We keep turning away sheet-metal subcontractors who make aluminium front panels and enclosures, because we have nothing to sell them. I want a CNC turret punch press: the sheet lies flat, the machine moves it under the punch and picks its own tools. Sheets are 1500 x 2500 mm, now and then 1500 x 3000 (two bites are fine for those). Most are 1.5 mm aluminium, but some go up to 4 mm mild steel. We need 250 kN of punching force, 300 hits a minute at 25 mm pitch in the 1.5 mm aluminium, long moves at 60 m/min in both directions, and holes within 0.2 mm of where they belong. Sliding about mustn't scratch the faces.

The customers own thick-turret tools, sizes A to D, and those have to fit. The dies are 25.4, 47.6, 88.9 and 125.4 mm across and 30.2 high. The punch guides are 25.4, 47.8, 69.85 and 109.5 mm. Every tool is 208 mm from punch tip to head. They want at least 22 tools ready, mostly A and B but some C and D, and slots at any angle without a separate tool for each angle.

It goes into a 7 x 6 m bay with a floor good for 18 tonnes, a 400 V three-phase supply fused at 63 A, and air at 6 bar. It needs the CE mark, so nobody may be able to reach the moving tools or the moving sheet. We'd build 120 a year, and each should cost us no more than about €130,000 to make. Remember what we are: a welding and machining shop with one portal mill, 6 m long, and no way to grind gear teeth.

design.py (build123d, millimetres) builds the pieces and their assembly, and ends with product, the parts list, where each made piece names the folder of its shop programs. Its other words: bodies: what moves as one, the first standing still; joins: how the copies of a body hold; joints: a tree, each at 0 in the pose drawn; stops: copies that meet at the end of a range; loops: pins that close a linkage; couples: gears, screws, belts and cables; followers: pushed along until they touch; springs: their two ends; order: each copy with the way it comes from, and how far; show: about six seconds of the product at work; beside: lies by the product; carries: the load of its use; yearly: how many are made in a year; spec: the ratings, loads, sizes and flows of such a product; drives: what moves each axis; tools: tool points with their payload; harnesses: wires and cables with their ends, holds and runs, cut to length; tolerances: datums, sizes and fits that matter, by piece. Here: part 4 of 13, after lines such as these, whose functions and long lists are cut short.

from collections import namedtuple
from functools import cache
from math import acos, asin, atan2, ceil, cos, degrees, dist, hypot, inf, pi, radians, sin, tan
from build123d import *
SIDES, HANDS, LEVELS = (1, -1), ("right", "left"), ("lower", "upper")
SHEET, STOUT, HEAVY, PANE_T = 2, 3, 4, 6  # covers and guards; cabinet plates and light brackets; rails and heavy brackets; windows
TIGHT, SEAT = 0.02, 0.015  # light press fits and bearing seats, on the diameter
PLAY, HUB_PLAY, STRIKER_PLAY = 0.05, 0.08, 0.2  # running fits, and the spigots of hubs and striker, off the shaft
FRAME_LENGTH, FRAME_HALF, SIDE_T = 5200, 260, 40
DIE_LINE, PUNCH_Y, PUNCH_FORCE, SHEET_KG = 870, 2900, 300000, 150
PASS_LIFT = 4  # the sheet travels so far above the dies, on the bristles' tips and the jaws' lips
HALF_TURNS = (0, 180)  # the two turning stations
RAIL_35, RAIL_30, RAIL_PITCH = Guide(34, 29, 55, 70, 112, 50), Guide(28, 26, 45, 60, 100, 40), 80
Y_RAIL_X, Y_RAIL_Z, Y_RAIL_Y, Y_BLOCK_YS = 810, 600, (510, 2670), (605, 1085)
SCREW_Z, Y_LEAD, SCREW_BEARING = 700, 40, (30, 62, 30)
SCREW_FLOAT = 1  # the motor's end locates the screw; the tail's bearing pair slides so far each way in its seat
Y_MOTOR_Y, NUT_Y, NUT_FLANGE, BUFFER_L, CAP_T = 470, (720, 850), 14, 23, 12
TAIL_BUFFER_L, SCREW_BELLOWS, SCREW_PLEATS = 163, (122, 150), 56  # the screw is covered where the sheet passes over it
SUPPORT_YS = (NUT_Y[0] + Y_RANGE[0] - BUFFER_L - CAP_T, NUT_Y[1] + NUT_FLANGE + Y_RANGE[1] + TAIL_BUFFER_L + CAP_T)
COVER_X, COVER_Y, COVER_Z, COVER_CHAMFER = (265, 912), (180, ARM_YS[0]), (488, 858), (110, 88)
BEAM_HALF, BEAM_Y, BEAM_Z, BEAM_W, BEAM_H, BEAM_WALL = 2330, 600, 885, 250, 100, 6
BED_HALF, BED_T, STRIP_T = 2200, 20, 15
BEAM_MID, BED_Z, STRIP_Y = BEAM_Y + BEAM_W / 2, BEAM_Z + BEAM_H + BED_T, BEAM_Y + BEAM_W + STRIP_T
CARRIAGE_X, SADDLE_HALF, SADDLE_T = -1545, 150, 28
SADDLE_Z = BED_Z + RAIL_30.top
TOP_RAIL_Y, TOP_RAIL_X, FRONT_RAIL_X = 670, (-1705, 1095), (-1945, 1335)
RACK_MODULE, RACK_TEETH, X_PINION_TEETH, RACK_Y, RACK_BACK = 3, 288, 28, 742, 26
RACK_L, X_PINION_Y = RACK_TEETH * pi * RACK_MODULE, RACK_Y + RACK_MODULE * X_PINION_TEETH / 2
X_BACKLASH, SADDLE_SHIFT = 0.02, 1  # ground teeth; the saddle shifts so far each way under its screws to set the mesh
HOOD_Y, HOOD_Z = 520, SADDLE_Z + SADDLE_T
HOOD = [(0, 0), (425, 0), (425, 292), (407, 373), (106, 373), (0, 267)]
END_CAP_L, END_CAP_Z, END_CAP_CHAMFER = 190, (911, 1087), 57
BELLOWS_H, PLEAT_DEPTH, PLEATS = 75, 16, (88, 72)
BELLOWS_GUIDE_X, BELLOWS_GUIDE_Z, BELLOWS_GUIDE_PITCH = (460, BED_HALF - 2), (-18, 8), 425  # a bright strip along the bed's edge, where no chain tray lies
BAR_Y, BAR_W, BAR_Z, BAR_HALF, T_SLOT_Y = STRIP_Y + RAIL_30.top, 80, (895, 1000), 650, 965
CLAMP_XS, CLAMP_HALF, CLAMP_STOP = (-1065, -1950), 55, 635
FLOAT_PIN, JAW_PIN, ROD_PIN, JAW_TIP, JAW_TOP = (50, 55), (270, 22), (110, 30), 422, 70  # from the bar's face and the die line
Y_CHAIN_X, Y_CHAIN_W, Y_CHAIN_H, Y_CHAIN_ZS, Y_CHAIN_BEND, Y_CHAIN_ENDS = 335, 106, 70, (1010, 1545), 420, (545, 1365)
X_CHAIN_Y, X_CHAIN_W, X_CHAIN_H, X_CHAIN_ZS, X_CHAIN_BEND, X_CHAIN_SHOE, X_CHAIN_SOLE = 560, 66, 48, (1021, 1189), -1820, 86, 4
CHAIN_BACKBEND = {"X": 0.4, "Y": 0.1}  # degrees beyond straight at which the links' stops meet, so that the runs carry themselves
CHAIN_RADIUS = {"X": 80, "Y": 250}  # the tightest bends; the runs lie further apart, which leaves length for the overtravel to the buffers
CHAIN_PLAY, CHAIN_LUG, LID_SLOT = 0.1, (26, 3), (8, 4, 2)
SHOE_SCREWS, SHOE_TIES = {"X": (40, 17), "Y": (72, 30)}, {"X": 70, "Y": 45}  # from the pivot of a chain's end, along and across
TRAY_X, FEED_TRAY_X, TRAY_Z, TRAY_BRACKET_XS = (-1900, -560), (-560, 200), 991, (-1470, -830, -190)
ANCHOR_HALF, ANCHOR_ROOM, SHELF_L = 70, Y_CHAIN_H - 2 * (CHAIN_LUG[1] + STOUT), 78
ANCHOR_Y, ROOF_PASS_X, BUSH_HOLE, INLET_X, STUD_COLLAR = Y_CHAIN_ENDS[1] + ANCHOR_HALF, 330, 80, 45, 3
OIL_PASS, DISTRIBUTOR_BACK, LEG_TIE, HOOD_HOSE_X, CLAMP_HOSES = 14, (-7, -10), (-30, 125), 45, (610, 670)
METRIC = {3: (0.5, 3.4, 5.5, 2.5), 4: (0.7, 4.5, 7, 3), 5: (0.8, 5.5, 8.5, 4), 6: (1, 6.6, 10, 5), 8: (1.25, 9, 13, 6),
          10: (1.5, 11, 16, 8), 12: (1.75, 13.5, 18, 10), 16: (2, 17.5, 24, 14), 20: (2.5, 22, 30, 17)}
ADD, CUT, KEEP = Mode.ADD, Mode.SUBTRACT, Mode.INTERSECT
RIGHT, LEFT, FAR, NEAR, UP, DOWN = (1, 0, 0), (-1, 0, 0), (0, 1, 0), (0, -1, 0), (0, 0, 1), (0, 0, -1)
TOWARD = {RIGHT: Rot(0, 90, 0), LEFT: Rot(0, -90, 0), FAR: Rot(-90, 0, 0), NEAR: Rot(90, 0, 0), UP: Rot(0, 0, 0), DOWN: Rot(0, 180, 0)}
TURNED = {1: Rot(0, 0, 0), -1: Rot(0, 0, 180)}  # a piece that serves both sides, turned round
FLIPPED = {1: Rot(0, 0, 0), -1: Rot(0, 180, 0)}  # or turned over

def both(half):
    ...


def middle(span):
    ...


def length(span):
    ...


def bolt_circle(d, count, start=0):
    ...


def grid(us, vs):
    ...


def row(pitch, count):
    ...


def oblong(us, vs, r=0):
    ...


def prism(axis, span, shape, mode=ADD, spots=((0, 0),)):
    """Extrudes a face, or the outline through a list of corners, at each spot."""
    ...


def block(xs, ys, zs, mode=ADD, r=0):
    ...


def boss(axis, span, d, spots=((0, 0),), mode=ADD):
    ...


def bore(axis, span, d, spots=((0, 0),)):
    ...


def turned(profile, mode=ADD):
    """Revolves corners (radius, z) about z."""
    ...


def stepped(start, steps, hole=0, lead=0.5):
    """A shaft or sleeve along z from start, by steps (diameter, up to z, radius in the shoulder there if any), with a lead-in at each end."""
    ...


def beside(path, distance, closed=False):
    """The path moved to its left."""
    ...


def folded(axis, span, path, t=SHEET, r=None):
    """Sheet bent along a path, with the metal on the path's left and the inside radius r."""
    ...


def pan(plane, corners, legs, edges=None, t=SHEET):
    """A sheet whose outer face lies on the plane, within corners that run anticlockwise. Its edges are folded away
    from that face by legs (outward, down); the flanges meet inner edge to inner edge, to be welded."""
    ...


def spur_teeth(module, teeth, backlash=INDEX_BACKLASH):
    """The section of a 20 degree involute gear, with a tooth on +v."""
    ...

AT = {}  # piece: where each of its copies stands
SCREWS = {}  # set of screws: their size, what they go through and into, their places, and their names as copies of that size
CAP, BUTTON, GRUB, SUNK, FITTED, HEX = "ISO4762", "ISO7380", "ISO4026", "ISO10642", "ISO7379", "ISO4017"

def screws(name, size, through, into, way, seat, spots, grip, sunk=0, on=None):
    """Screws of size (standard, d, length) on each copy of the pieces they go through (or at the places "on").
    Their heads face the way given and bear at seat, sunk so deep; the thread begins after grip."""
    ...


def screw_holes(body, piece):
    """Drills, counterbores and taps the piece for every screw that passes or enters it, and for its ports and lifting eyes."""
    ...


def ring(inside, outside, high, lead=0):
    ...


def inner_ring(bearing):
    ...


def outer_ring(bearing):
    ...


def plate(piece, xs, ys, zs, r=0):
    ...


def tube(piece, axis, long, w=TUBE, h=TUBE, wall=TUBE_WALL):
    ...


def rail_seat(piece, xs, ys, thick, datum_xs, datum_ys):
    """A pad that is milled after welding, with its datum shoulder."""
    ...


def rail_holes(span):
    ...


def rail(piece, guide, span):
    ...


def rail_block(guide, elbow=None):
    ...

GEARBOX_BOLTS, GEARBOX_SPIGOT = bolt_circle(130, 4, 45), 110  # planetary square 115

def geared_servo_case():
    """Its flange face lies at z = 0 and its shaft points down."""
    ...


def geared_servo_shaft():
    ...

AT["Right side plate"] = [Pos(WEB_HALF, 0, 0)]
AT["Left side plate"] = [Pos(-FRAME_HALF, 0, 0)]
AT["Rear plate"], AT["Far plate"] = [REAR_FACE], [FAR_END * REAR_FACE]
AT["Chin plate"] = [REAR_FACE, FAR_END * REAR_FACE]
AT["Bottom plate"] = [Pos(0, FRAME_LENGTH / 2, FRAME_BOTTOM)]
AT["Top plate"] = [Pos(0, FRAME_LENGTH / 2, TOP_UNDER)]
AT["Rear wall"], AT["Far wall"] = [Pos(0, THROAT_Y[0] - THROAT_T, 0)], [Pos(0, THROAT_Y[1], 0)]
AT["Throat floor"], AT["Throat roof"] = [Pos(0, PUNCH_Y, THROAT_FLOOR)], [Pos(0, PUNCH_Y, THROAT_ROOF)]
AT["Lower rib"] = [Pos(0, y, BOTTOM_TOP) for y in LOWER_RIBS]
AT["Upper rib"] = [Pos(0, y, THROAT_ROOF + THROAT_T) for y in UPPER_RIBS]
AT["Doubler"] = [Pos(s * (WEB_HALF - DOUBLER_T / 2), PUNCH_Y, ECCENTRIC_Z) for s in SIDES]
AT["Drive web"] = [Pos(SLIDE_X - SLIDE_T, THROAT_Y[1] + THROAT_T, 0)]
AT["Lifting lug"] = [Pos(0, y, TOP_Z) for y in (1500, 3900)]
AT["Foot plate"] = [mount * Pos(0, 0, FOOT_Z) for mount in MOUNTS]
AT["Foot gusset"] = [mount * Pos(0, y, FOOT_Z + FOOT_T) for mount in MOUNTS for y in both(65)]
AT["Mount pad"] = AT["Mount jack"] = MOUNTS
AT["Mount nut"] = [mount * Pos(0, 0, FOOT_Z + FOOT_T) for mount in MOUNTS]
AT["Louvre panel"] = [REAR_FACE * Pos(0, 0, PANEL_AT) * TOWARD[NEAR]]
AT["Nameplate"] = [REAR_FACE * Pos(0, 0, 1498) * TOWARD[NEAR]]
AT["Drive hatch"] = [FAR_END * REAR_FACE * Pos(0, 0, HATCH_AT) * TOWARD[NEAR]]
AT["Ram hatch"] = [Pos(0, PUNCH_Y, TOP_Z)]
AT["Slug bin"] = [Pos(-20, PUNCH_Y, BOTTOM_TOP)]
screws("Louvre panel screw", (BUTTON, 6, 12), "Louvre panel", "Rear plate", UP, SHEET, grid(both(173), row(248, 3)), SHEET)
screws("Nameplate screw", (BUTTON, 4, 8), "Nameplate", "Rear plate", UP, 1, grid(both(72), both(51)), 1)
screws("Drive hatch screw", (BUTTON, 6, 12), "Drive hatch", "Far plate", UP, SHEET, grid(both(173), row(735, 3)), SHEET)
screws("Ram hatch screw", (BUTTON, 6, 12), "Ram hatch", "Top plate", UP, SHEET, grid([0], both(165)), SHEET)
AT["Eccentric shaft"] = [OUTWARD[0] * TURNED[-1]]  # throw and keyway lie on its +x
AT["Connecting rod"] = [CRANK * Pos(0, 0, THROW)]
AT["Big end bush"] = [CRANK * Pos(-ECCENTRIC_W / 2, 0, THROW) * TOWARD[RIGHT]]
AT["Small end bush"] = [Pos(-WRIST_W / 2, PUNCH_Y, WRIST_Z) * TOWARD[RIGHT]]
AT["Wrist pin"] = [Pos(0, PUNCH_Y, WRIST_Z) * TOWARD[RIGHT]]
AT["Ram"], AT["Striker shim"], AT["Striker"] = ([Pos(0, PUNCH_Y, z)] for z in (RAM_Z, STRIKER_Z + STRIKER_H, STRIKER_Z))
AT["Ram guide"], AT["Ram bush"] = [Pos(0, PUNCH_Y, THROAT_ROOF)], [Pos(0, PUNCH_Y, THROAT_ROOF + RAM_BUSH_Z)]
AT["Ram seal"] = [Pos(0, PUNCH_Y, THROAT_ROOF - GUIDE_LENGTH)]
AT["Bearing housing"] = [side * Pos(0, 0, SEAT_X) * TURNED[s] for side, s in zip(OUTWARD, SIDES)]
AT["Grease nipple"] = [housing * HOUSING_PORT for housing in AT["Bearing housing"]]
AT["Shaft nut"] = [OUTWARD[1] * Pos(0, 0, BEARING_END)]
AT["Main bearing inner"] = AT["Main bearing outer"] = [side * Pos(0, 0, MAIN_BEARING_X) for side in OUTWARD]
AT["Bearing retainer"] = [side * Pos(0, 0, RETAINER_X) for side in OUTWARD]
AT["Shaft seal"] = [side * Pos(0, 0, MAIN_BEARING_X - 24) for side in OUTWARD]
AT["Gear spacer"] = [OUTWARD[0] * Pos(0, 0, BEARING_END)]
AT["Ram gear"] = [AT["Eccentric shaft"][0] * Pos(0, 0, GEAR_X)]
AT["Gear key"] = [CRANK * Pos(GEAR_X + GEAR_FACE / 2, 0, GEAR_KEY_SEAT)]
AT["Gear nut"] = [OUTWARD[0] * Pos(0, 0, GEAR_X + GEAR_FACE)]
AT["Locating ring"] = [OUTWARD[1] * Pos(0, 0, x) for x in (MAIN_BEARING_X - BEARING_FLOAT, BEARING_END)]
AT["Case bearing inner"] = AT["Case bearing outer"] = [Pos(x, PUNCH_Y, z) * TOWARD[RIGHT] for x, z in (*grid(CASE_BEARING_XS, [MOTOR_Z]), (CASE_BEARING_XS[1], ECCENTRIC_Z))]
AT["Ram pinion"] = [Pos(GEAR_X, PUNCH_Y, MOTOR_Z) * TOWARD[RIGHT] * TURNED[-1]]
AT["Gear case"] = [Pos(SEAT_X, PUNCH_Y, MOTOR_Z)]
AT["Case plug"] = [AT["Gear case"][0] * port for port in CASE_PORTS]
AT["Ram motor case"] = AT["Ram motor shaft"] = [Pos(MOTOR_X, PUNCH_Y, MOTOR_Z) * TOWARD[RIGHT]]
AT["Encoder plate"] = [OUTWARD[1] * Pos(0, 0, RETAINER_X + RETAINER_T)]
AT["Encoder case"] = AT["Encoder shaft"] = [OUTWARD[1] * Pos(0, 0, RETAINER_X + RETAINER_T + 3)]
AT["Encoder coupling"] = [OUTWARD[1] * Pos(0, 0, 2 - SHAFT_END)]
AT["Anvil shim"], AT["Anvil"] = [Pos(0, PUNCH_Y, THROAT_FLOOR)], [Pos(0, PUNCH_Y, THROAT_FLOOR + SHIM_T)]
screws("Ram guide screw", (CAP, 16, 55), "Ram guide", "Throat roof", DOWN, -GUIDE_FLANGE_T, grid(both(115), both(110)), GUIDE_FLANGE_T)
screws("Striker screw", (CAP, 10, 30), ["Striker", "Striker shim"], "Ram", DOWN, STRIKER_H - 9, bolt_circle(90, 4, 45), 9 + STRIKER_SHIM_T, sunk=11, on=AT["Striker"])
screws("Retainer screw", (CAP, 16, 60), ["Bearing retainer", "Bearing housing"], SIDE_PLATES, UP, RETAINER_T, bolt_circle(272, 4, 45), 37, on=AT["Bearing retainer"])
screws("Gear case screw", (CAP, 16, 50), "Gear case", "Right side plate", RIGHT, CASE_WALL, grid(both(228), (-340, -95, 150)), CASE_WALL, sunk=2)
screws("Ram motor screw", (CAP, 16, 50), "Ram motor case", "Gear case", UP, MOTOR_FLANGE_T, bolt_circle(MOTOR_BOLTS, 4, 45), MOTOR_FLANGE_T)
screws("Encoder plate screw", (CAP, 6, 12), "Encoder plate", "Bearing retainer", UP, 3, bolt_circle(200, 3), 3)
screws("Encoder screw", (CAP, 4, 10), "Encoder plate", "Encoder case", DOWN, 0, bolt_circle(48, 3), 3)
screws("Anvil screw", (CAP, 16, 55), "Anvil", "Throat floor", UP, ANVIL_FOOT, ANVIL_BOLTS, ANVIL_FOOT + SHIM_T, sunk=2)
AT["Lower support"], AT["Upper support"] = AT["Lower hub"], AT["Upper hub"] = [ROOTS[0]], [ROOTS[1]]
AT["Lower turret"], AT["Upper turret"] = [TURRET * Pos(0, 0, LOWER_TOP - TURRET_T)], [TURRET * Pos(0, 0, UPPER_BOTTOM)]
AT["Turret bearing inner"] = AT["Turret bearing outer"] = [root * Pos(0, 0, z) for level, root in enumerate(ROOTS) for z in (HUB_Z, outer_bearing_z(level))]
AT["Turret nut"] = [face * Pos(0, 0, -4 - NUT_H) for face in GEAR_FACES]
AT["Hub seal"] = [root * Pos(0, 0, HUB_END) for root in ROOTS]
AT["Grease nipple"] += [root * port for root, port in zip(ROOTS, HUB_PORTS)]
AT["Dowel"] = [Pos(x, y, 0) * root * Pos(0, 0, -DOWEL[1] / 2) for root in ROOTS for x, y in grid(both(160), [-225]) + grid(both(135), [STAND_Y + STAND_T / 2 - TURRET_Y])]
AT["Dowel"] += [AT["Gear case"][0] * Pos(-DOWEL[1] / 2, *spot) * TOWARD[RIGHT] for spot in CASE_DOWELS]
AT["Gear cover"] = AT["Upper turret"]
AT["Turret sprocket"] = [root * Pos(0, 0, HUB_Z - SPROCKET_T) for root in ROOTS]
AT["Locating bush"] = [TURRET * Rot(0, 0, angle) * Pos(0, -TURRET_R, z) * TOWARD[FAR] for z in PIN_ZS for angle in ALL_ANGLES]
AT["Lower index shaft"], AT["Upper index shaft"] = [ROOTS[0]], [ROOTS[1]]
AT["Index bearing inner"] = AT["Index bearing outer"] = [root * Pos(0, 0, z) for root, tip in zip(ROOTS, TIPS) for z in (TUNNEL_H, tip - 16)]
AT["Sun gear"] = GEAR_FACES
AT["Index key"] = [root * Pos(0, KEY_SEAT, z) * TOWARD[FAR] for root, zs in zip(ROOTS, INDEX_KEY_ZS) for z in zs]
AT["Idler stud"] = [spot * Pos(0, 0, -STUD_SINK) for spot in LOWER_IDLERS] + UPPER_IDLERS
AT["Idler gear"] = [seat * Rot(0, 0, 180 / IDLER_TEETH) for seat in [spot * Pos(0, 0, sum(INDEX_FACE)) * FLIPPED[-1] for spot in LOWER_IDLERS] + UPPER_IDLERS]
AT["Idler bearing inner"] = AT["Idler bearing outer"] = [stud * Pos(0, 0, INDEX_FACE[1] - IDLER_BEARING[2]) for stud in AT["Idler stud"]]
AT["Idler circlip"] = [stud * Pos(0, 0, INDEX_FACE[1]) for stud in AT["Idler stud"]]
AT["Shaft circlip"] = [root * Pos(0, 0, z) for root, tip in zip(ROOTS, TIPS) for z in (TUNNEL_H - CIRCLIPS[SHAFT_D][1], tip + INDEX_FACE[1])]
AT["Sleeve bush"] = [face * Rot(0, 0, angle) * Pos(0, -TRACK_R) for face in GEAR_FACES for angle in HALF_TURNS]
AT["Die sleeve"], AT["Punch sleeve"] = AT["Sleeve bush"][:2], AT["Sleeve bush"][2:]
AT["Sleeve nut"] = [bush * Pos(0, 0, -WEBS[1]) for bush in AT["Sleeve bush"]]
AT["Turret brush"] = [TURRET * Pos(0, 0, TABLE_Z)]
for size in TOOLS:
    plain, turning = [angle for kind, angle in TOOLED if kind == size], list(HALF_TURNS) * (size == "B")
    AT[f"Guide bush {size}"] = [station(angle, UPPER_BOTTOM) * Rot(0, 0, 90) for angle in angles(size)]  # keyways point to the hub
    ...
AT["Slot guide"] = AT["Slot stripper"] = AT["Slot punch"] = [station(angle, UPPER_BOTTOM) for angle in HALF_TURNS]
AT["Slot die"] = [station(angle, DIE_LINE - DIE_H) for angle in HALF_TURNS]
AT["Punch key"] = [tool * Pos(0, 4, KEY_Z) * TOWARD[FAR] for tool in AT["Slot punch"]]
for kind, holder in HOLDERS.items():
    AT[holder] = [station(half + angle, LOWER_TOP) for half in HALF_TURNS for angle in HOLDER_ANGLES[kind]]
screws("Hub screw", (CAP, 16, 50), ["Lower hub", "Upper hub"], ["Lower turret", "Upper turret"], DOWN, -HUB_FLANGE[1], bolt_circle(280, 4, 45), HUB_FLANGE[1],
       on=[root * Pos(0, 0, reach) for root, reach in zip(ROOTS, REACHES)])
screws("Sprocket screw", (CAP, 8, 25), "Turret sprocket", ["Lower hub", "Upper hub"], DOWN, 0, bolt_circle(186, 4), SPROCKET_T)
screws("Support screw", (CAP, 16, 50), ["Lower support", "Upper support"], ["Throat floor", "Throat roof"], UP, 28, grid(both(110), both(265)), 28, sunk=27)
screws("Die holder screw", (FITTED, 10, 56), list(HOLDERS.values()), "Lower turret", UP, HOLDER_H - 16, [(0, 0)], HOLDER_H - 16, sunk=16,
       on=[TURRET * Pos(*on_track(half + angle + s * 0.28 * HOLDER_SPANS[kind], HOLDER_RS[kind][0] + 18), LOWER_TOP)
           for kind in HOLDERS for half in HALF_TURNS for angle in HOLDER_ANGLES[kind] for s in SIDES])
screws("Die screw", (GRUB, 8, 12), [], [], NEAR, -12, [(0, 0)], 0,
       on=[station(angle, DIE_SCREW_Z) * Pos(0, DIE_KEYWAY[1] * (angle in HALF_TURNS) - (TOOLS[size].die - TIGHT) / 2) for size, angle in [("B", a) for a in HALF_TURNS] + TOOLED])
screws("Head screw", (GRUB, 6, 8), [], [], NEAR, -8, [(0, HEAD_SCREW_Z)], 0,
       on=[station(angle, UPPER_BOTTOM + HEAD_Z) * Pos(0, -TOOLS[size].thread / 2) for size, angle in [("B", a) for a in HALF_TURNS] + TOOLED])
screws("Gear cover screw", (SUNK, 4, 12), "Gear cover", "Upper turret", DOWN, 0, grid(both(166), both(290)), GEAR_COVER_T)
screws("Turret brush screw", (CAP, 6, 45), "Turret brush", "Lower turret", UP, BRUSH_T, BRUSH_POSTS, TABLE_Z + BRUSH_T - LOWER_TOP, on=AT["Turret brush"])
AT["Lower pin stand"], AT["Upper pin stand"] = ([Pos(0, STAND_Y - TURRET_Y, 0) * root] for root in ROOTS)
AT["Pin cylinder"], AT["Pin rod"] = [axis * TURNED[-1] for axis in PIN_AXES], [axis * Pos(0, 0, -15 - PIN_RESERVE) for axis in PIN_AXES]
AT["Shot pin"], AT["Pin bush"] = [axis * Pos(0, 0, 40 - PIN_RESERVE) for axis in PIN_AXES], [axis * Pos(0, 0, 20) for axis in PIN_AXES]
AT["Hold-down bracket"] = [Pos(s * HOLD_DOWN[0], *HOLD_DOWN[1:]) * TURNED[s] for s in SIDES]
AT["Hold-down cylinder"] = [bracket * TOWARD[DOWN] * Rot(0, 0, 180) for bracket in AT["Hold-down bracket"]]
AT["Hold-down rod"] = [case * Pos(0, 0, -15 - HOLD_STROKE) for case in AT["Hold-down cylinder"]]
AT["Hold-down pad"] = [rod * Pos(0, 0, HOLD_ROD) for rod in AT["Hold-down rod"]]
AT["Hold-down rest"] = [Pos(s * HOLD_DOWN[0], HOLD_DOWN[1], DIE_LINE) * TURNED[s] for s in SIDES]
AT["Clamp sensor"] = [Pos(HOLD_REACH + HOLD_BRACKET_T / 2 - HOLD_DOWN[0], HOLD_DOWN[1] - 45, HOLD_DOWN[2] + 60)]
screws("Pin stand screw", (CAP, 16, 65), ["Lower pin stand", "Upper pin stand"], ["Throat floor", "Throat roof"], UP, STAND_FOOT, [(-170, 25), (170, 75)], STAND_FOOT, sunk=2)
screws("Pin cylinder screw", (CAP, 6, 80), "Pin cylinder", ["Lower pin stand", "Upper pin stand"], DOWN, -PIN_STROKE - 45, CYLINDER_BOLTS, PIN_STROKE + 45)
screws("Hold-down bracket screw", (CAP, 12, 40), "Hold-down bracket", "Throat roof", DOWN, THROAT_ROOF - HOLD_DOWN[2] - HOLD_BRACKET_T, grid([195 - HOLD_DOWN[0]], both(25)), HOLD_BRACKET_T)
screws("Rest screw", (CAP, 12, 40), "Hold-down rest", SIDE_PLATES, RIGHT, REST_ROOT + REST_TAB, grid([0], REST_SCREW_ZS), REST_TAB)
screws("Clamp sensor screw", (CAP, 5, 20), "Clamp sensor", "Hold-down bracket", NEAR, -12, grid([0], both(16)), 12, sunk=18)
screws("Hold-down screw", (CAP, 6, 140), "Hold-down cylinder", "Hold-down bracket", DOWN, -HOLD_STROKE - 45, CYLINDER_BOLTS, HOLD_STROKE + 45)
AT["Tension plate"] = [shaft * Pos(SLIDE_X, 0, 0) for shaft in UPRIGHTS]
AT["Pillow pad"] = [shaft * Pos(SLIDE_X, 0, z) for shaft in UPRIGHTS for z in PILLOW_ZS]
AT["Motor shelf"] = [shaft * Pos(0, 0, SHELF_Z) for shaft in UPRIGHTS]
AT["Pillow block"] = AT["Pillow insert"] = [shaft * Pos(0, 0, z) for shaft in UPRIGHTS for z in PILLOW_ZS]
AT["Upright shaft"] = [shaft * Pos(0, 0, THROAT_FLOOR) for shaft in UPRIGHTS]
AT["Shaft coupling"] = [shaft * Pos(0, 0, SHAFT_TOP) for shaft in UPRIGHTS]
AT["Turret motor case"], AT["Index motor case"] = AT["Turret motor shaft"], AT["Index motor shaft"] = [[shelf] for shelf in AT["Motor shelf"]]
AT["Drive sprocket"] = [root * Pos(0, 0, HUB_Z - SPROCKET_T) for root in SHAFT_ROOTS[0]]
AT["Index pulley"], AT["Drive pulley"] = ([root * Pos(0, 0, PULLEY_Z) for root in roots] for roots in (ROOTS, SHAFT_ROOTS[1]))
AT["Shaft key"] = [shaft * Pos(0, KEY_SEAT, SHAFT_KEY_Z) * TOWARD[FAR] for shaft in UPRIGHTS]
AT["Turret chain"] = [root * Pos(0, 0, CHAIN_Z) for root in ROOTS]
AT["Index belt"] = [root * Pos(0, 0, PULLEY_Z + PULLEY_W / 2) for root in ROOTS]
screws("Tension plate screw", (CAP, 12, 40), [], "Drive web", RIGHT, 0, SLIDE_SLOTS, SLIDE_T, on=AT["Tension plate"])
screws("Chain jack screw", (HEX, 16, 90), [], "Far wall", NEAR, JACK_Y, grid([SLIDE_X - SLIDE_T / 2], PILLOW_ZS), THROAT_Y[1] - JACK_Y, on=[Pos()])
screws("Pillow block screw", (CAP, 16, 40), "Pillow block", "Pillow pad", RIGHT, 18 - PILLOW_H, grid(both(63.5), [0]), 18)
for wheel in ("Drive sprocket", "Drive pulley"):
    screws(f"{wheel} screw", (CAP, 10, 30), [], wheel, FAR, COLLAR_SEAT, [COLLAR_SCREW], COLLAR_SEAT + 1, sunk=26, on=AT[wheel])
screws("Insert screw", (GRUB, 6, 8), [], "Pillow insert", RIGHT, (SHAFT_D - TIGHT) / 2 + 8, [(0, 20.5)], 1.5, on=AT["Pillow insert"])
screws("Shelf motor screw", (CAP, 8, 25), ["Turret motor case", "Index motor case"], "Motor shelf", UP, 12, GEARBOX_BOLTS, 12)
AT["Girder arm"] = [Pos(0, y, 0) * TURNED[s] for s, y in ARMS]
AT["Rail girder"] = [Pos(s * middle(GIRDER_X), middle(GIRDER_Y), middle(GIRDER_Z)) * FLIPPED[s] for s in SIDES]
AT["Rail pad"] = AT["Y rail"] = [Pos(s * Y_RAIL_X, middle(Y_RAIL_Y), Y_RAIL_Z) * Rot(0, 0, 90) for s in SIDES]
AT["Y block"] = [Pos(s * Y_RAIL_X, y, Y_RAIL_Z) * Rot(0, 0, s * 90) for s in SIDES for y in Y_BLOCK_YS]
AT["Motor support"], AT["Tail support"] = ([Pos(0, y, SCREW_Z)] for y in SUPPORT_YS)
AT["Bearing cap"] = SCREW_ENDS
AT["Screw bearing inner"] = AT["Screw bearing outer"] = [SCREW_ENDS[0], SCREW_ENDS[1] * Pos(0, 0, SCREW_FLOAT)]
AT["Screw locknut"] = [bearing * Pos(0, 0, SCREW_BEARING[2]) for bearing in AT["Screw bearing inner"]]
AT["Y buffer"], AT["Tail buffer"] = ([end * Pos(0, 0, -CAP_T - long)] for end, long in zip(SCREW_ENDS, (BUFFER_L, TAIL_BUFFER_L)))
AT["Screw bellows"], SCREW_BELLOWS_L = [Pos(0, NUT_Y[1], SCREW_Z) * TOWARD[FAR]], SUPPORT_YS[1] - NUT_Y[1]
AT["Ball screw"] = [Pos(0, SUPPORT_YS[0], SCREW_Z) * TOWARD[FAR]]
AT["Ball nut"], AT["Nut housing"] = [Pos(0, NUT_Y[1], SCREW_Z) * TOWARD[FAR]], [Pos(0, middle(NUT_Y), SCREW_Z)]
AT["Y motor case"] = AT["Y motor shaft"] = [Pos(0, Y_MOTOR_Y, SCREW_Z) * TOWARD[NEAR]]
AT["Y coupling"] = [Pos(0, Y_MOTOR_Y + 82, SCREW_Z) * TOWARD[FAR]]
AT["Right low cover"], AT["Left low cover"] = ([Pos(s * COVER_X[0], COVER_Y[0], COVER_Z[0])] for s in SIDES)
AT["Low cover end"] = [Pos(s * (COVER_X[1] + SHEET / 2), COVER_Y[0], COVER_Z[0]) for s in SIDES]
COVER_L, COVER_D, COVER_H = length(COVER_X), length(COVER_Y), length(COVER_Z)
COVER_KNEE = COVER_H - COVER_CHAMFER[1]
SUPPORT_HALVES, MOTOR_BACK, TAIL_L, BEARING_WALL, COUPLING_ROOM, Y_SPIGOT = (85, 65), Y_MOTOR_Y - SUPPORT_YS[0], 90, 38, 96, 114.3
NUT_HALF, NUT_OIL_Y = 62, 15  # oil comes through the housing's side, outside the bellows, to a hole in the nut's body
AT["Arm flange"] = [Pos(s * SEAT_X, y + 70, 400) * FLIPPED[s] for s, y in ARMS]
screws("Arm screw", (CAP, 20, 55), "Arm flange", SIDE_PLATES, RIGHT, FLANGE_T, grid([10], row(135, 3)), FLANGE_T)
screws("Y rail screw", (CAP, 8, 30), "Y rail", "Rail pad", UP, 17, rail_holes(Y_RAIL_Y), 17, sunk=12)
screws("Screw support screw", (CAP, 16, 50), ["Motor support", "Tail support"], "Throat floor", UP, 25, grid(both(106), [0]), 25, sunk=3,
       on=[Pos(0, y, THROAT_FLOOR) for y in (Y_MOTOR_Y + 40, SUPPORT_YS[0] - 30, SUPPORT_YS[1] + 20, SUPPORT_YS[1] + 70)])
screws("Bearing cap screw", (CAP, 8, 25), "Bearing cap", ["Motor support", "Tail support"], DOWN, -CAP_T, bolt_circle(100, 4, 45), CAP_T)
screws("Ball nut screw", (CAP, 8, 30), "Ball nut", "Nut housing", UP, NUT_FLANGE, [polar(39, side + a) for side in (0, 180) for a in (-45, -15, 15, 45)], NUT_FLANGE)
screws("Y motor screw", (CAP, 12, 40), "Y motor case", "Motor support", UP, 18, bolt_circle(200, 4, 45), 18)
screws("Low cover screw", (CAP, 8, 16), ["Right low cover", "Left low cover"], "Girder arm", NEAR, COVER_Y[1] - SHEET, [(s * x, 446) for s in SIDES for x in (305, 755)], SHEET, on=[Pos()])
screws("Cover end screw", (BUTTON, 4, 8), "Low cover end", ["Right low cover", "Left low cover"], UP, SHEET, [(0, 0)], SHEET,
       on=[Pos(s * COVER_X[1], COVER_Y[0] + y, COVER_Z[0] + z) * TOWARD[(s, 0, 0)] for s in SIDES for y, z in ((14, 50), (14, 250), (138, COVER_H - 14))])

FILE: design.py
def make_screw_bearing_inner():
    return inner_ring(SCREW_BEARING)


def make_screw_bearing_outer():
    return outer_ring(SCREW_BEARING)


def make_bearing_cap():
    with BuildPart() as cap:
        stepped(-CAP_T, [(120, 0)], 42, 1)
        bore("z", (-2, 0), 52)
        screw_holes(cap, "Bearing cap")
    return cap.part


def make_screw_locknut():
    with BuildPart() as nut:
        stepped(0, [(39, 2), (45, 18)], 30)
        with PolarLocations(22.5, 4):
            Box(4, 5, 40, mode=CUT)
    return nut.part


def make_y_buffer():
    return ring(44, 64, BUFFER_L)


def make_tail_buffer():
    return ring(44, 64, TAIL_BUFFER_L)


def make_screw_bellows():
    inside, outside = (d / 2 for d in SCREW_BELLOWS)
    pleats = [(inside + 1 if k % 2 else outside, SCREW_BELLOWS_L * k / (2 * SCREW_PLEATS)) for k in range(2 * SCREW_PLEATS + 1)]
    with BuildPart() as cover:
        turned([(inside, 0), *pleats, (inside, SCREW_BELLOWS_L)])  # smooth inside
    return cover.part


def make_ball_screw():
    span = length(SUPPORT_YS) + SCREW_FLOAT
    with BuildPart() as screw:
        stepped(Y_MOTOR_Y + 85 - SUPPORT_YS[0], [(25, -52), (30, 0), (40, span), (30, span + 52)], lead=1)
    return screw.part


def make_ball_nut():
    with BuildPart() as nut:
        stepped(-110, [(63 - 0.02, 0), (93, NUT_FLANGE)], 40 + PLAY)  # ball nut 40
        block(both(50), both(35), (-110, NUT_FLANGE), KEEP)
        bore("x", (0, NUT_HALF), 4, [(0, NUT_OIL_Y - length(NUT_Y) / 2)])  # oil hole
        screw_holes(nut, "Ball nut")
    return nut.part


def make_nut_housing():
    with BuildPart() as housing:
        block(both(NUT_HALF), both(length(NUT_Y) / 2), (-50, 55))
        bore("y", both(length(NUT_Y)), 44)
        bore("y", (-50, length(NUT_Y)), 63)  # nut housing 40
        screw_holes(housing, "Nut housing")
    return housing.part


def make_y_motor_case():
    with BuildPart() as case:
        block(both(90), both(90), (0, 18), r=12)
        prism("z", (18, 240), bolt_circle(190, 8, 22.5))
        boss("z", (-3.2, 285), Y_SPIGOT)  # servo 180
        block((85, 120), both(22), (150, 235))  # sockets
        bore("z", (-4, 50), 40)
        screw_holes(case, "Y motor case")
    return case.part


def make_y_motor_shaft():
    with BuildPart() as shaft:
        stepped(-79, [(35, -4), (40 - PLAY, 50)], lead=1)
    return shaft.part


def make_y_coupling():
    with BuildPart() as coupling:
        stepped(-42, [(82, -8), (70, 8), (82, 42)], 25)
        bore("z", (-42, 0), 35)
    return coupling.part


def low_cover(piece, side):
    edge, tab = COVER_L - 2 * SHEET - 1, 24
    with BuildPart() as cover:
        folded("x", (0, edge), [(COVER_D, COVER_H), (COVER_CHAMFER[0], COVER_H), (0, COVER_KNEE), (0, 0), (COVER_D - 6, 0)])
        folded("x", (12, 525), [(COVER_D - 20, 0), (COVER_D - SHEET, 0), (COVER_D - SHEET, -56)])  # onto the arm
        folded("z", (25, COVER_KNEE - 15), [(edge - 10, 0), (COVER_L, 0), (COVER_L, tab)])  # tabs for the end plate
        folded("y", (COVER_CHAMFER[0] + 8, COVER_D), [(COVER_L, COVER_H - tab), (COVER_L, COVER_H), (edge - 10, COVER_H)])
        if side < 0:
            mirror(about=Plane.YZ, mode=Mode.REPLACE)
        screw_holes(cover, piece)
    return cover.part


def make_right_low_cover():
    return low_cover("Right low cover", 1)


def make_left_low_cover():
    return low_cover("Left low cover", -1)


def make_low_cover_end():
    with BuildPart() as end:
        prism("x", both(SHEET / 2), [(COVER_D, COVER_H), (COVER_CHAMFER[0], COVER_H, 4), (0, COVER_KNEE, 4), (0, 0, 4), (COVER_D, 0)])
        screw_holes(end, "Low cover end")
    return end.part


# ---------------------------------------------------------------- Crossbeam and X axis
LEG_FOOT_Z, LEG_FOOT_T, BEAM_LEG_T, TONGUE_Z = Y_RAIL_Z + RAIL_35.top, 25, 50, SCREW_Z + 55
TONGUE_H = BEAM_Z - TONGUE_Z - 20
TONGUE_EDGE, NUT_LINE_Z = [(-175, TONGUE_H - 25), (-60, 0)], BEAM_Z + 45  # the nut's oil line leaves the beam and runs down this edge
RACK_H, RACK_PORT, OILER_H = 30, Pos(-85, RACK_Y - X_PINION_Y, SADDLE_T), 45  # for the oil brush
FRONT_RAIL = Pos(0, STRIP_Y, BEAM_Z + BEAM_H / 2) * TOWARD[FAR]
BELLOWS_LS = (BED_HALF - CARRIAGE_X - SADDLE_HALF, BED_HALF + CARRIAGE_X - SADDLE_HALF)
DATUM_RIB = (TOP_RAIL_Y + RAIL_30.width / 2 - BEAM_MID, RACK_Y - RACK_BACK - BEAM_MID)  # between rail and rack
T_SLOT = [(T_SLOT_Y - BAR_Y + s * y, z) for s in SIDES for y, z in [(7, 0), (7, -14), (11.5, -14), (11.5, -23)][::s]]  # T-slot 14
WEDGE_Y, WEDGE_H, WEDGE_ANGLE = 42, 5, 45  # a flank in the bar's top that draws each clamp against the bar's face
WEDGE_SLOPE = tan(radians(WEDGE_ANGLE))
WEDGE_GROOVE = [(WEDGE_Y - 10, 0), (WEDGE_Y - 10, -WEDGE_H - 1), (WEDGE_Y - (WEDGE_H + 1) * WEDGE_SLOPE, -WEDGE_H - 1), (WEDGE_Y, 0)]
AT["Crossbeam"] = [Pos(0, BEAM_MID, BEAM_Z + BEAM_H / 2)]
AT["Rail bed"], AT["Rail strip"] = [Pos(0, BEAM_MID, BED_Z)], [FRONT_RAIL]
AT["Beam leg"] = [Pos(s * Y_RAIL_X, BEAM_MID, LEG_FOOT_Z + LEG_FOOT_T) for s in SIDES]
AT["Beam foot"] = [Pos(s * Y_RAIL_X, middle(Y_BLOCK_YS), LEG_FOOT_Z) for s in SIDES]
AT["Beam tongue"], AT["Tongue foot"] = [Pos(0, middle(NUT_Y), TONGUE_Z + 20)], [Pos(0, middle(NUT_Y), TONGUE_Z)]
AT["Top rail"], AT["Front rail"] = [Pos(middle(TOP_RAIL_X), TOP_RAIL_Y, BED_Z)], [Pos(middle(FRONT_RAIL_X), 0, 0) * FRONT_RAIL]
AT["X block"] = [Pos(CARRIAGE_X + x, TOP_RAIL_Y, BED_Z) for x in both(90)] + [Pos(CARRIAGE_X + x, 0, 0) * FRONT_RAIL for x in both(320)]
AT["X buffer"] = [Pos(TOP_RAIL_X[0] - 20, TOP_RAIL_Y, BED_Z), Pos(TOP_RAIL_X[1] + 20, TOP_RAIL_Y, BED_Z)]
AT["Rack"] = [Pos(CARRIAGE_X - 10 * pi * RACK_MODULE + RACK_L / 2, RACK_Y, BED_Z)]
AT["Saddle"], AT["Apron"] = [Pos(CARRIAGE_X, X_PINION_Y, SADDLE_Z)], [Pos(CARRIAGE_X, BAR_Y, BAR_Z[1])]
AT["Clamp bar"] = [Pos(CARRIAGE_X, BAR_Y, BAR_Z[1])]
AT["X motor case"], AT["X motor shaft"] = ([Pos(CARRIAGE_X, X_PINION_Y, HOOD_Z) * Rot(0, 0, turn)] for turn in (-90, 180))
AT["X pinion"] = [AT["X motor shaft"][0] * Pos(0, 0, -70)]
AT["Right bellows"], AT["Left bellows"] = ([Plane((s * BED_HALF, BEAM_MID + 10, BED_Z + 2), (0, -s, 0), (-s, 0, 0)).location] for s in SIDES)
AT["Bellows guide"] = [Pos(middle(BELLOWS_GUIDE_X), BEAM_Y + 2, BED_Z) * TOWARD[NEAR]]
AT["End cap"] = [Pos(s * BED_HALF, BEAM_MID, END_CAP_Z[0]) * TURNED[s] for s in SIDES]
AT["End cap cheek"] = [cap * Pos(0, y, 0) for cap in AT["End cap"] for y in both(BEAM_W / 2 + SHEET / 2)]
AT["Hood top"] = AT["Hood panel"] = [Pos(CARRIAGE_X, HOOD_Y, HOOD_Z)]
AT["Right hood cheek"], AT["Left hood cheek"] = ([Pos(CARRIAGE_X + s * SADDLE_HALF, HOOD_Y, HOOD_Z)] for s in SIDES)
TRAY = [(0, 20), (0, 0), (BEAM_Y - HOOD_Y, 0), (BEAM_Y - HOOD_Y, 20)]
AT["Chain tray"], AT["Feed tray"] = ([Pos(middle(span), HOOD_Y, TRAY_Z)] for span in (TRAY_X, FEED_TRAY_X))
AT["Tray bracket"] = [Pos(x, BEAM_Y, TRAY_Z) for x in TRAY_BRACKET_XS]
AT["Chain shelf"] = [Pos(CARRIAGE_X - SADDLE_HALF, X_CHAIN_Y, X_CHAIN_ZS[1] - X_CHAIN_H / 2)]
AT["Chain anchor"] = [Pos(FRAME_HALF, ANCHOR_Y, Y_CHAIN_ZS[1]) * Rot(turn, 0, 0) for turn in HALF_TURNS]
AT["Chain bracket"] = AT["Bracket gusset"] = [Pos(Y_CHAIN_X + 18, BEAM_Y, Y_CHAIN_ZS[0] - Y_CHAIN_H / 2)]

# Closed energy chains, of inner and outer links in turn. From its fixed end, a chain has so many straight links, and then so many pivots in its bend.
Chain = namedtuple("Chain", "wide high wall pitch swing straight bent fixed_to moves_with")
CHAINS, CHAIN_PIVOTS = {}, {}


def lay_chain(axis, bend, span, wide, high, wall, straight, bent, *bodies):
    """Places the links and ends. At the bend's centre and at each pivot, x runs along the chain, away from its fixed end, and y points to the inside of the bend."""
    pitch = span * tan(pi / (2 * bent))
    pivots = [bend * Pos((k - straight - 0.5) * pitch, -span / 2) for k in range(straight)]
    for _ in range(bent):
        pivots.append(pivots[-1] * Pos(pitch, 0) * Rot(0, 0, 180 / bent))
    CHAINS[axis], CHAIN_PIVOTS[axis] = Chain(wide, high, wall, pitch, round(2 * degrees(asin(pitch / 2 / CHAIN_RADIUS[axis])), 1), straight, bent, *bodies), pivots
    AT[f"{axis} inner link"], AT[f"{axis} outer link"] = pivots[:-1:2], pivots[1:-1:2]
    AT[f"{axis} fixed end"], AT[f"{axis} moving end"] = [pivots[0] * FLIPPED[-1]], pivots[-1:]


def shoe_spots(axis):
    along, across = SHOE_SCREWS[axis]
    return grid([along], both(across))


lay_chain("X", Plane((X_CHAIN_BEND, X_CHAIN_Y, middle(X_CHAIN_ZS)), LEFT, FAR).location, length(X_CHAIN_ZS), X_CHAIN_W, X_CHAIN_H, 4, 23, 5, "beam", "carriage")
lay_chain("Y", Plane((Y_CHAIN_X, Y_CHAIN_BEND, middle(Y_CHAIN_ZS)), NEAR, RIGHT).location, length(Y_CHAIN_ZS), Y_CHAIN_W, Y_CHAIN_H, 5, 12, 12, "frame", "beam")
screws("Y block screw", (CAP, 8, 35), "Beam foot", "Y block", UP, RAIL_35.top + LEG_FOOT_T, grid(both(25), both(25)), LEG_FOOT_T, on=AT["Y block"])
screws("Tongue screw", (CAP, 12, 40), "Tongue foot", "Nut housing", UP, 20, grid(both(45), (-45, 20)), 20)
screws("Top rail screw", (CAP, 8, 25), "Top rail", "Rail bed", UP, 14, rail_holes(TOP_RAIL_X), 14, sunk=12)
screws("Front rail screw", (CAP, 8, 25), "Front rail", "Rail strip", UP, 14, rail_holes(FRONT_RAIL_X), 14, sunk=12)
screws("Rack screw", (CAP, 8, 35), "Rack", "Rail bed", UP, 21, grid(row(250, 11), [-16]), 21, sunk=9)
screws("X buffer screw", (CAP, 8, 35), "X buffer", "Rail bed", UP, 22, grid([0], both(14)), 22, sunk=18)
screws("Saddle screw", (CAP, 8, 30), "Saddle", "X block", UP, RAIL_30.top + 19, grid(both(20), both(20)), 19, sunk=9, on=AT["X block"][:2])
screws("Clamp bar screw", (CAP, 8, 35), "Clamp bar", "X block", UP, RAIL_30.top + 25, grid(both(20), both(20)), 25, sunk=BAR_W - 25, on=AT["X block"][2:])
screws("Apron screw", (CAP, 10, 90), ["Saddle", "Apron"], "Clamp bar", UP, 67, grid(row(80, 4), [15]), 67, sunk=11, on=AT["Apron"])
screws("Clamp stop screw", (CAP, 8, 16), [], "Clamp bar", FAR, BAR_W, grid(both(CLAMP_STOP), [-35]), 0, on=AT["Clamp bar"])
screws("X motor screw", (CAP, 8, 30), "X motor case", "Saddle", UP, 12, GEARBOX_BOLTS, 12)
screws("Bellows guide screw", (BUTTON, 6, 12), "Bellows guide", "Rail bed", UP, SHEET, grid(row(BELLOWS_GUIDE_PITCH, 5), [-BED_T / 2]), SHEET)
screws("End cap screw", (CAP, 6, 10), "End cap cheek", "Crossbeam", FAR, BEAM_W / 2 + SHEET, [(s * x, 0) for s in SIDES for x in (2217, 2290)], SHEET,
       on=[Pos(0, BEAM_MID, END_CAP_Z[0] + 13) * TURNED[s] for s in SIDES])
screws("Hood screw", (BUTTON, 6, 12), ["Right hood cheek", "Left hood cheek"], "Saddle", UP, SHEET, grid(both(SADDLE_HALF - 18), (210, 370)), SHEET, on=AT["Hood top"])
screws("Hood panel screw", (BUTTON, 4, 8), "Hood panel", ["Right hood cheek", "Left hood cheek"], NEAR, 0, grid(both(SADDLE_HALF - 19), [0]), SHEET,
       on=[AT["Hood top"][0] * place for place in (Pos(0, 0, 27), Pos(0, 0, 203), Pos(0, *HOOD[5]) * Rot(-45, 0, 0) * Pos(0, 0, 75))])
screws("Tray screw", (CAP, 6, 10), "Tray bracket", "Crossbeam", NEAR, -3, grid(both(15), [-30]), 3)
screws("Chain anchor screw", (CAP, 8, 16), "Chain anchor", "Right side plate", RIGHT, STOUT, grid(both(45), [54]), STOUT)
screws("Y chain screw", (CAP, 6, 10), "Y fixed end", "Chain anchor", UP, Y_CHAIN_H / 2, grid(both(35), [14]), CHAIN_LUG[1], on=[Pos(Y_CHAIN_X, Y_CHAIN_ENDS[1], Y_CHAIN_ZS[1]) * FLIPPED[s] for s in SIDES])
for shoe, seat, size, way, sole in (("X fixed end", "Feed tray", (SUNK, 4, 12), FAR, X_CHAIN_SOLE), ("X moving end", "Chain shelf", (SUNK, 4, 12), NEAR, 0),
                                    ("Y moving end", "Chain bracket", (SUNK, 5, 10), FAR, 0)):
    links = CHAINS[shoe[0]]
    screws(f"{shoe} screw", size, shoe, seat, way, way[1] * (links.wall - links.high / 2), shoe_spots(shoe[0]), links.wall + sole)
screws("Chain bracket screw", (CAP, 8, 16), "Chain bracket", "Crossbeam", NEAR, -4, grid(both(42), (-22, -62)), 4)


def make_crossbeam():
    back = (AT["Crossbeam"][0].inverse() * AT["Oil distributor"][0]).position + Vector(DISTRIBUTOR_BACK[0], 0, DISTRIBUTOR_BACK[1])
    with BuildPart() as beam:
        add(tube("Crossbeam", "x", 2 * BEAM_HALF, BEAM_W, BEAM_H, BEAM_WALL))
        bore("y", (-BEAM_W, 0), OIL_PASS, [(back.X, back.Z), (0, NUT_LINE_Z - BEAM_Z - BEAM_H / 2)])  # oil lines to the left leg and the ball nut
        bore("z", (-BEAM_H, 0), OIL_PASS, [(-Y_RAIL_X - BEAM_LEG_T / 2 - 8, LEG_TIE[0])])
    return beam.part


def make_rail_bed():
    return rail_seat("Rail bed", both(BED_HALF), both(BEAM_W / 2 - 2), BED_T, TOP_RAIL_X, DATUM_RIB)  # rail bed 30


def make_rail_strip():
    return rail_seat("Rail strip", both(BED_HALF - 5), both(35), STRIP_T, both(BED_HALF - 5), (RAIL_30.width / 2, 35))  # rail bed 30


def make_beam_leg():
    high = BEAM_Z - LEG_FOOT_Z - LEG_FOOT_T
    with BuildPart() as leg:
        prism("x", both(BEAM_LEG_T / 2), [(-80, 0), (320, 0), (320, 60), (BEAM_W / 2, high), (-BEAM_W / 2 - 30, high), (-170, high - 30), (-170, 110), (-80, 90, 15)])
    return leg.part


def make_beam_foot():
    return plate("Beam foot", both(50), both(length(Y_BLOCK_YS) / 2 + 60), (0, LEG_FOOT_T), 5)


def make_beam_tongue():
    with BuildPart() as tongue:
        prism("x", both(15), [(60, 0), (60, TONGUE_H), (TONGUE_EDGE[0][0], TONGUE_H), *TONGUE_EDGE])
    return tongue.part


def make_tongue_foot():
    return plate("Tongue foot", both(NUT_HALF), both(length(NUT_Y) / 2), (0, 20), 5)


def make_top_rail():
    return rail("Top rail", RAIL_30, TOP_RAIL_X)


def make_front_rail():
    return rail("Front rail", RAIL_30, FRONT_RAIL_X)


def make_x_block():
    return rail_block(RAIL_30)


def make_x_buffer():
    return plate("X buffer", both(20), both(28), (0, 40), 4)

def make_rack():
    pitch, flank = pi * RACK_MODULE, tan(radians(20))
    root, tip = (pitch - X_BACKLASH) / 4 + 1.25 * RACK_MODULE * flank, (pitch - X_BACKLASH) / 4 - RACK_MODULE * flank
    tooth = [(-root, -1.25 * RACK_MODULE), (-tip, RACK_MODULE), (tip, RACK_MODULE), (root, -1.25 * RACK_MODULE)]
    half = RACK_L / 2 - 0.1
    with BuildPart() as rack:
        prism("z", (0, RACK_H), [(-half, -RACK_BACK), (-half, tooth[0][1]), *((x + u, v) for x in row(pitch, RACK_TEETH) for u, v in tooth), (half, tooth[0][1]), (half, -RACK_BACK)])
        screw_holes(rack, "Rack")
    return rack.part


def make_saddle():
    with BuildPart() as saddle:
        block(both(SADDLE_HALF), (BEAM_Y + 20 - X_PINION_Y, BAR_Y + 30 - X_PINION_Y), (0, SADDLE_T))
        bore("z", (0, SADDLE_T), GEARBOX_SPIGOT)  # planetary square 115 mount
        screw_holes(saddle, "Saddle")
        for s in (SCREWS["Saddle screw"], SCREWS["Apron screw"]):
            spots = [(place.position.X - CARRIAGE_X, place.position.Y - X_PINION_Y) for place in s.places]
            bore("z", (0, SADDLE_T), s.d + 2 * SADDLE_SHIFT, spots)
            bore("z", (SADDLE_T - s.sunk, SADDLE_T), METRIC[s.d][2] + 2 * SADDLE_SHIFT, spots)
    return saddle.part


def make_apron():
    return plate("Apron", both(SADDLE_HALF), (0, 30), (0, SADDLE_Z - BAR_Z[1]))


def make_clamp_bar():
    with BuildPart() as bar:
        block(both(BAR_HALF), (0, BAR_W), (-length(BAR_Z), 0))
        prism("x", both(BAR_HALF), T_SLOT, CUT)
        prism("x", both(BAR_HALF), WEDGE_GROOVE, CUT)
        screw_holes(bar, "Clamp bar")
    return bar.part


def make_x_motor_case():
    return geared_servo_case()


def make_x_motor_shaft():
    return geared_servo_shaft()


def make_x_pinion():
    with BuildPart() as pinion:
        prism("z", (0, 28), spur_teeth(RACK_MODULE, X_PINION_TEETH, X_BACKLASH))
        boss("z", (28, 50), 60)
        bore("z", (0, 50), 32 - TIGHT)
        block(both(5), (0, 19.3), (0, 50), CUT)  # keyed hub 32
    return pinion.part


def bellows(long, pleats):
    """A pleated roof along z, open below."""
    half, steps = BEAM_W / 2 - 5, [long * k / (2 * pleats) for k in range(2 * pleats + 1)]
    with BuildPart() as cover:
        side = [(half - PLEAT_DEPTH * (k % 2), z) for k, z in enumerate(steps)]
        prism("y", (0, BELLOWS_H), side + [(-x, z) for x, z in side[::-1]])
        prism("x", both(half), [(0, 0), *((BELLOWS_H - PLEAT_DEPTH * (k % 2), z) for k, z in enumerate(steps)), (0, long)], KEEP)
        block(both(half - PLEAT_DEPTH - 1), (0, BELLOWS_H - PLEAT_DEPTH - 1), (0, long), CUT)  # smooth inside
    return cover.part


def make_right_bellows():
    return bellows(BELLOWS_LS[0], PLEATS[0])


def make_left_bellows():
    return bellows(BELLOWS_LS[1], PLEATS[1])


def make_bellows_guide():
    return plate("Bellows guide", both(length(BELLOWS_GUIDE_X) / 2), BELLOWS_GUIDE_Z, (0, SHEET), 2)


END_CAP = [(END_CAP_L, 0), (END_CAP_L, length(END_CAP_Z) - END_CAP_CHAMFER), (END_CAP_L - END_CAP_CHAMFER, length(END_CAP_Z)), (0, length(END_CAP_Z))]


def make_end_cap():
    with BuildPart() as cap:
        folded("y", both(BEAM_W / 2), [*END_CAP, (0, BED_Z + 2 - END_CAP_Z[0])])
    return cap.part


def make_end_cap_cheek():
    with BuildPart() as cheek:
        prism("y", both(SHEET / 2), [(0, 0), *((*corner, 4) for corner in END_CAP)])
        screw_holes(cheek, "End cap cheek")
    return cheek.part


def hood_cheek(piece, side):
    inside = beside(HOOD, SHEET, closed=True)
    (back, top), (brow, _) = inside[3:5]
    corners = [(inside[0][0], 0), (inside[1][0], 0), inside[2], (back, top - 2), (back - 2, top), (brow + 12, top), (brow + 6, top - 6), *inside[4:]]
    with BuildPart() as cheek:
        pan(Plane.YZ, corners, [(0, 30)], edges=(0, 7, 8))
        if side > 0:
            prism("x", (-SHEET, 0), oblong(both(42), both(2), 2), CUT, grid((200, 355), [181 + z for z in row(9.75, 30)]))
        else:
            prism("x", (-SHEET, 0), oblong(both(26), both(22), 5), CUT, [(X_CHAIN_Y - HOOD_Y, X_CHAIN_ZS[1] - HOOD_Z)])  # cables
            mirror(about=Plane.YZ, mode=Mode.REPLACE)
        screw_holes(cheek, piece)
    return cheek.part


def make_right_hood_cheek():
    return hood_cheek("Right hood cheek", 1)


def make_left_hood_cheek():
    return hood_cheek("Left hood cheek", -1)


def make_hood_top():
    with BuildPart() as top:
        folded("x", both(SADDLE_HALF), [*HOOD[1:4], (HOOD[4][0] + 1, HOOD[4][1])])
        prism("y", (HOOD[1][0] - SHEET, HOOD[1][0]), oblong(both(30), (12, 42), 12), CUT, grid(both(HOOD_HOSE_X), [0]))  # the clamps' hoses
        tie_slots("Hood top")
    return top.part


def make_hood_panel():
    with BuildPart() as panel:
        folded("x", both(SADDLE_HALF), [(HOOD[4][0] - 0.5, HOOD[4][1] - 0.5), HOOD[5], HOOD[0]])
        screw_holes(panel, "Hood panel")
    return panel.part


def make_chain_tray():
    with BuildPart() as tray:
        folded("x", both(length(TRAY_X) / 2), TRAY)
    return tray.part


def make_feed_tray():
    """Carries the cables from the Y chain through the throat to the X chain."""
    with BuildPart() as tray:
        folded("x", both(length(FEED_TRAY_X) / 2), TRAY)
        screw_holes(tray, "Feed tray")
        tie_slots("Feed tray")
    return tray.part


def make_tray_bracket():
    with BuildPart() as bracket:
        folded("x", both(28), [(0, -40), (0, 0), (-65, 0)], STOUT)
        screw_holes(bracket, "Tray bracket")
    return bracket.part


def chain_link(axis, outer=True, long=None):
    """A link with a pivot at each end or, if its length is given, an end with one. Ears with pins lie inside ears with holes; the lids meet as stops."""
    chain = CHAINS[axis]
    half, side, wall = chain.high / 2, chain.wide / 2, chain.wall
    ear, pin, pivots = chain.high - 2 * wall, 4 * wall, [(0, 0)] if long else [(0, 0), (chain.pitch, 0)]
    mitre = [(half * tan(radians(chain.swing / 2)), half), (CHAIN_PLAY, 0), (half * tan(radians(CHAIN_BACKBEND[axis] / 2)), -half)]
    with BuildPart() as link:
        prism("z", both(side), mitre + ([(long, -half), (long, half)] if long else [(chain.pitch - x, y) for x, y in mitre[::-1]]))
        block((0, long or chain.pitch), both(half - wall), both(side - 2 * wall), CUT)
        for s in SIDES:
            inside, seam, outside = (s * z for z in (side - 2 * wall, side - wall + CHAIN_PLAY * outer, side))
            bore("z", (seam, inside if outer else outside), ear, pivots)
            boss("z", (seam, outside if outer else inside), ear - 1, pivots)
            boss("z", (seam, outside), pin + CHAIN_PLAY * outer, pivots, CUT if outer else ADD)
        if not long:  # two slots to lever the lid open
            prism("y", (-half, LID_SLOT[2] - half), oblong(both(LID_SLOT[0] / 2), both(LID_SLOT[1] / 2)), CUT, grid([chain.pitch / 2], both(side / 2)))
    return link.part


def chain_shoe(piece, long, floor, sole=0, cheek=False):
    """An end that is screwed down by its outer (-1) or inner (1) lid, and is open where the cables are tied to that. One cheek may run on to its tip."""
    chain = CHAINS[piece[0]]
    with BuildPart() as shoe:
        add(chain_link(piece[0], long=long))
        block((chain.high / 2 - chain.wall + 2, long), sorted((floor * (chain.high / 2 - chain.wall), -floor * chain.high)),
              (-chain.wide, chain.wide / 2 - chain.wall if cheek else chain.wide), CUT)
        if sole:
            block((2, long), (-chain.high / 2 - sole, -chain.high / 2), both(chain.wide / 2))
        screw_holes(shoe, piece)
        tie_slots(piece)
    return shoe.part


def make_x_inner_link():
    return chain_link("X", outer=False)


def make_x_outer_link():
    return chain_link("X")


def make_x_fixed_end():
    return chain_shoe("X fixed end", X_CHAIN_SHOE, -1, X_CHAIN_SOLE)


def make_x_moving_end():
    return chain_shoe("X moving end", X_CHAIN_SHOE, 1)


def make_y_inner_link():
    return chain_link("Y", outer=False)


def make_y_outer_link():
    return chain_link("Y")


def make_y_fixed_end():
    long, (lug, thick) = Y_CHAIN_ENDS[1] - AT["Y fixed end"][0].position.Y, CHAIN_LUG
    with BuildPart() as body:
        add(chain_link("Y", long=long))
        prism("z", both(Y_CHAIN_W / 2 - 6), oblong((0, lug), both(thick / 2)), ADD, grid([long], both((Y_CHAIN_H - thick) / 2)))
        screw_holes(body, "Y fixed end")
    return body.part


def make_y_moving_end():
    return chain_shoe("Y moving end", Y_CHAIN_ENDS[0] - AT["Y moving end"][0].position.Y, -1, cheek=True)


def make_chain_shelf():
    with BuildPart() as shelf:
        folded("y", both(X_CHAIN_W / 2 - 3), [(0, -35), (0, 0), (-SHELF_L, 0)], STOUT)
        screw_holes(shelf, "Chain shelf")
        tie_slots("Chain shelf")
    return shelf.part


def make_chain_anchor():
    """One of the two halves of a box; the upper one goes on when the cables are tied."""
    deep, half = Y_CHAIN_X + Y_CHAIN_W / 2 - FRAME_HALF - STOUT, ANCHOR_ROOM / 2
    with BuildPart() as anchor:
        folded("y", both(ANCHOR_HALF), [(0, 68), (0, half), (deep, half), (deep, 0)], STOUT)
        screw_holes(anchor, "Chain anchor")
        tie_slots("Chain anchor")
    return anchor.part


def make_chain_bracket():
    with BuildPart() as bracket:
        folded("x", both(59), [(0, -75), (0, 0), (-125, 0)], HEAVY)
        screw_holes(bracket, "Chain bracket")
        tie_slots("Chain bracket")
    return bracket.part


def make_bracket_gusset():
    with BuildPart() as gusset:
        prism("x", both(2), [(-4, -68), (-4, -10), (-10, -4), (-100, -4)])
    return gusset.part


CLAMPS = [Pos(x, BAR_Y + BAR_W, DIE_LINE) for x in CLAMP_XS]
BAR_TOP, LIP_T, CLAMP_STROKE = BAR_Z[1] - DIE_LINE, 20, 10
GRIP_ZS, SERRATION_YS, SERRATION = (PASS_LIFT, PASS_LIFT + 7), [JAW_TIP - 5.5 + y for y in row(2.5, 4)], 0.6
CLAMP_PIN, BASE_T, JAW_HALVES, JAW_TAIL, LIP_Y, LOCK_THREADS = 12, 25, (40, 20), ROD_PIN[0] - 12, JAW_TIP - 12, ((10, 12), (12, 26))
FLOAT, JAW_SOLE, RAMP_L, LIP_R, BASE_FOOT, HEEL_Z, PLUNGER_Z = (-0.8, 4), 1, 11, 0.5, 9, 12, 20  # degrees that a jaw follows the sheet down and up

PLUNGER_THREAD, PLUNGER_BORE = (16, 1.5), 12.8  # round a stack of disc springs 12.5
HEEL_GAP, PLUNGER_OUT = ((z - FLOAT_PIN[1]) * tan(radians(FLOAT[0])) for z in (HEEL_Z, PLUNGER_Z))
HEEL = [(BASE_T + 1, JAW_TOP), (BASE_T, FLOAT_PIN[1]), (BASE_T + HEEL_GAP, HEEL_Z)]  # rests on a spring plunger, and meets the base at both ends of the float
RAMP = [(JAW_TIP + RAMP_L, JAW_SOLE), (JAW_TIP + RAMP_L, JAW_SOLE + 0.4), (JAW_TIP, GRIP_ZS[0])]  # runs in the bristles, under the sheet
HOOK = [(WEDGE_Y - BAR_W + z * WEDGE_SLOPE, BAR_TOP + z) for z in (-WEDGE_H, 0.5)]
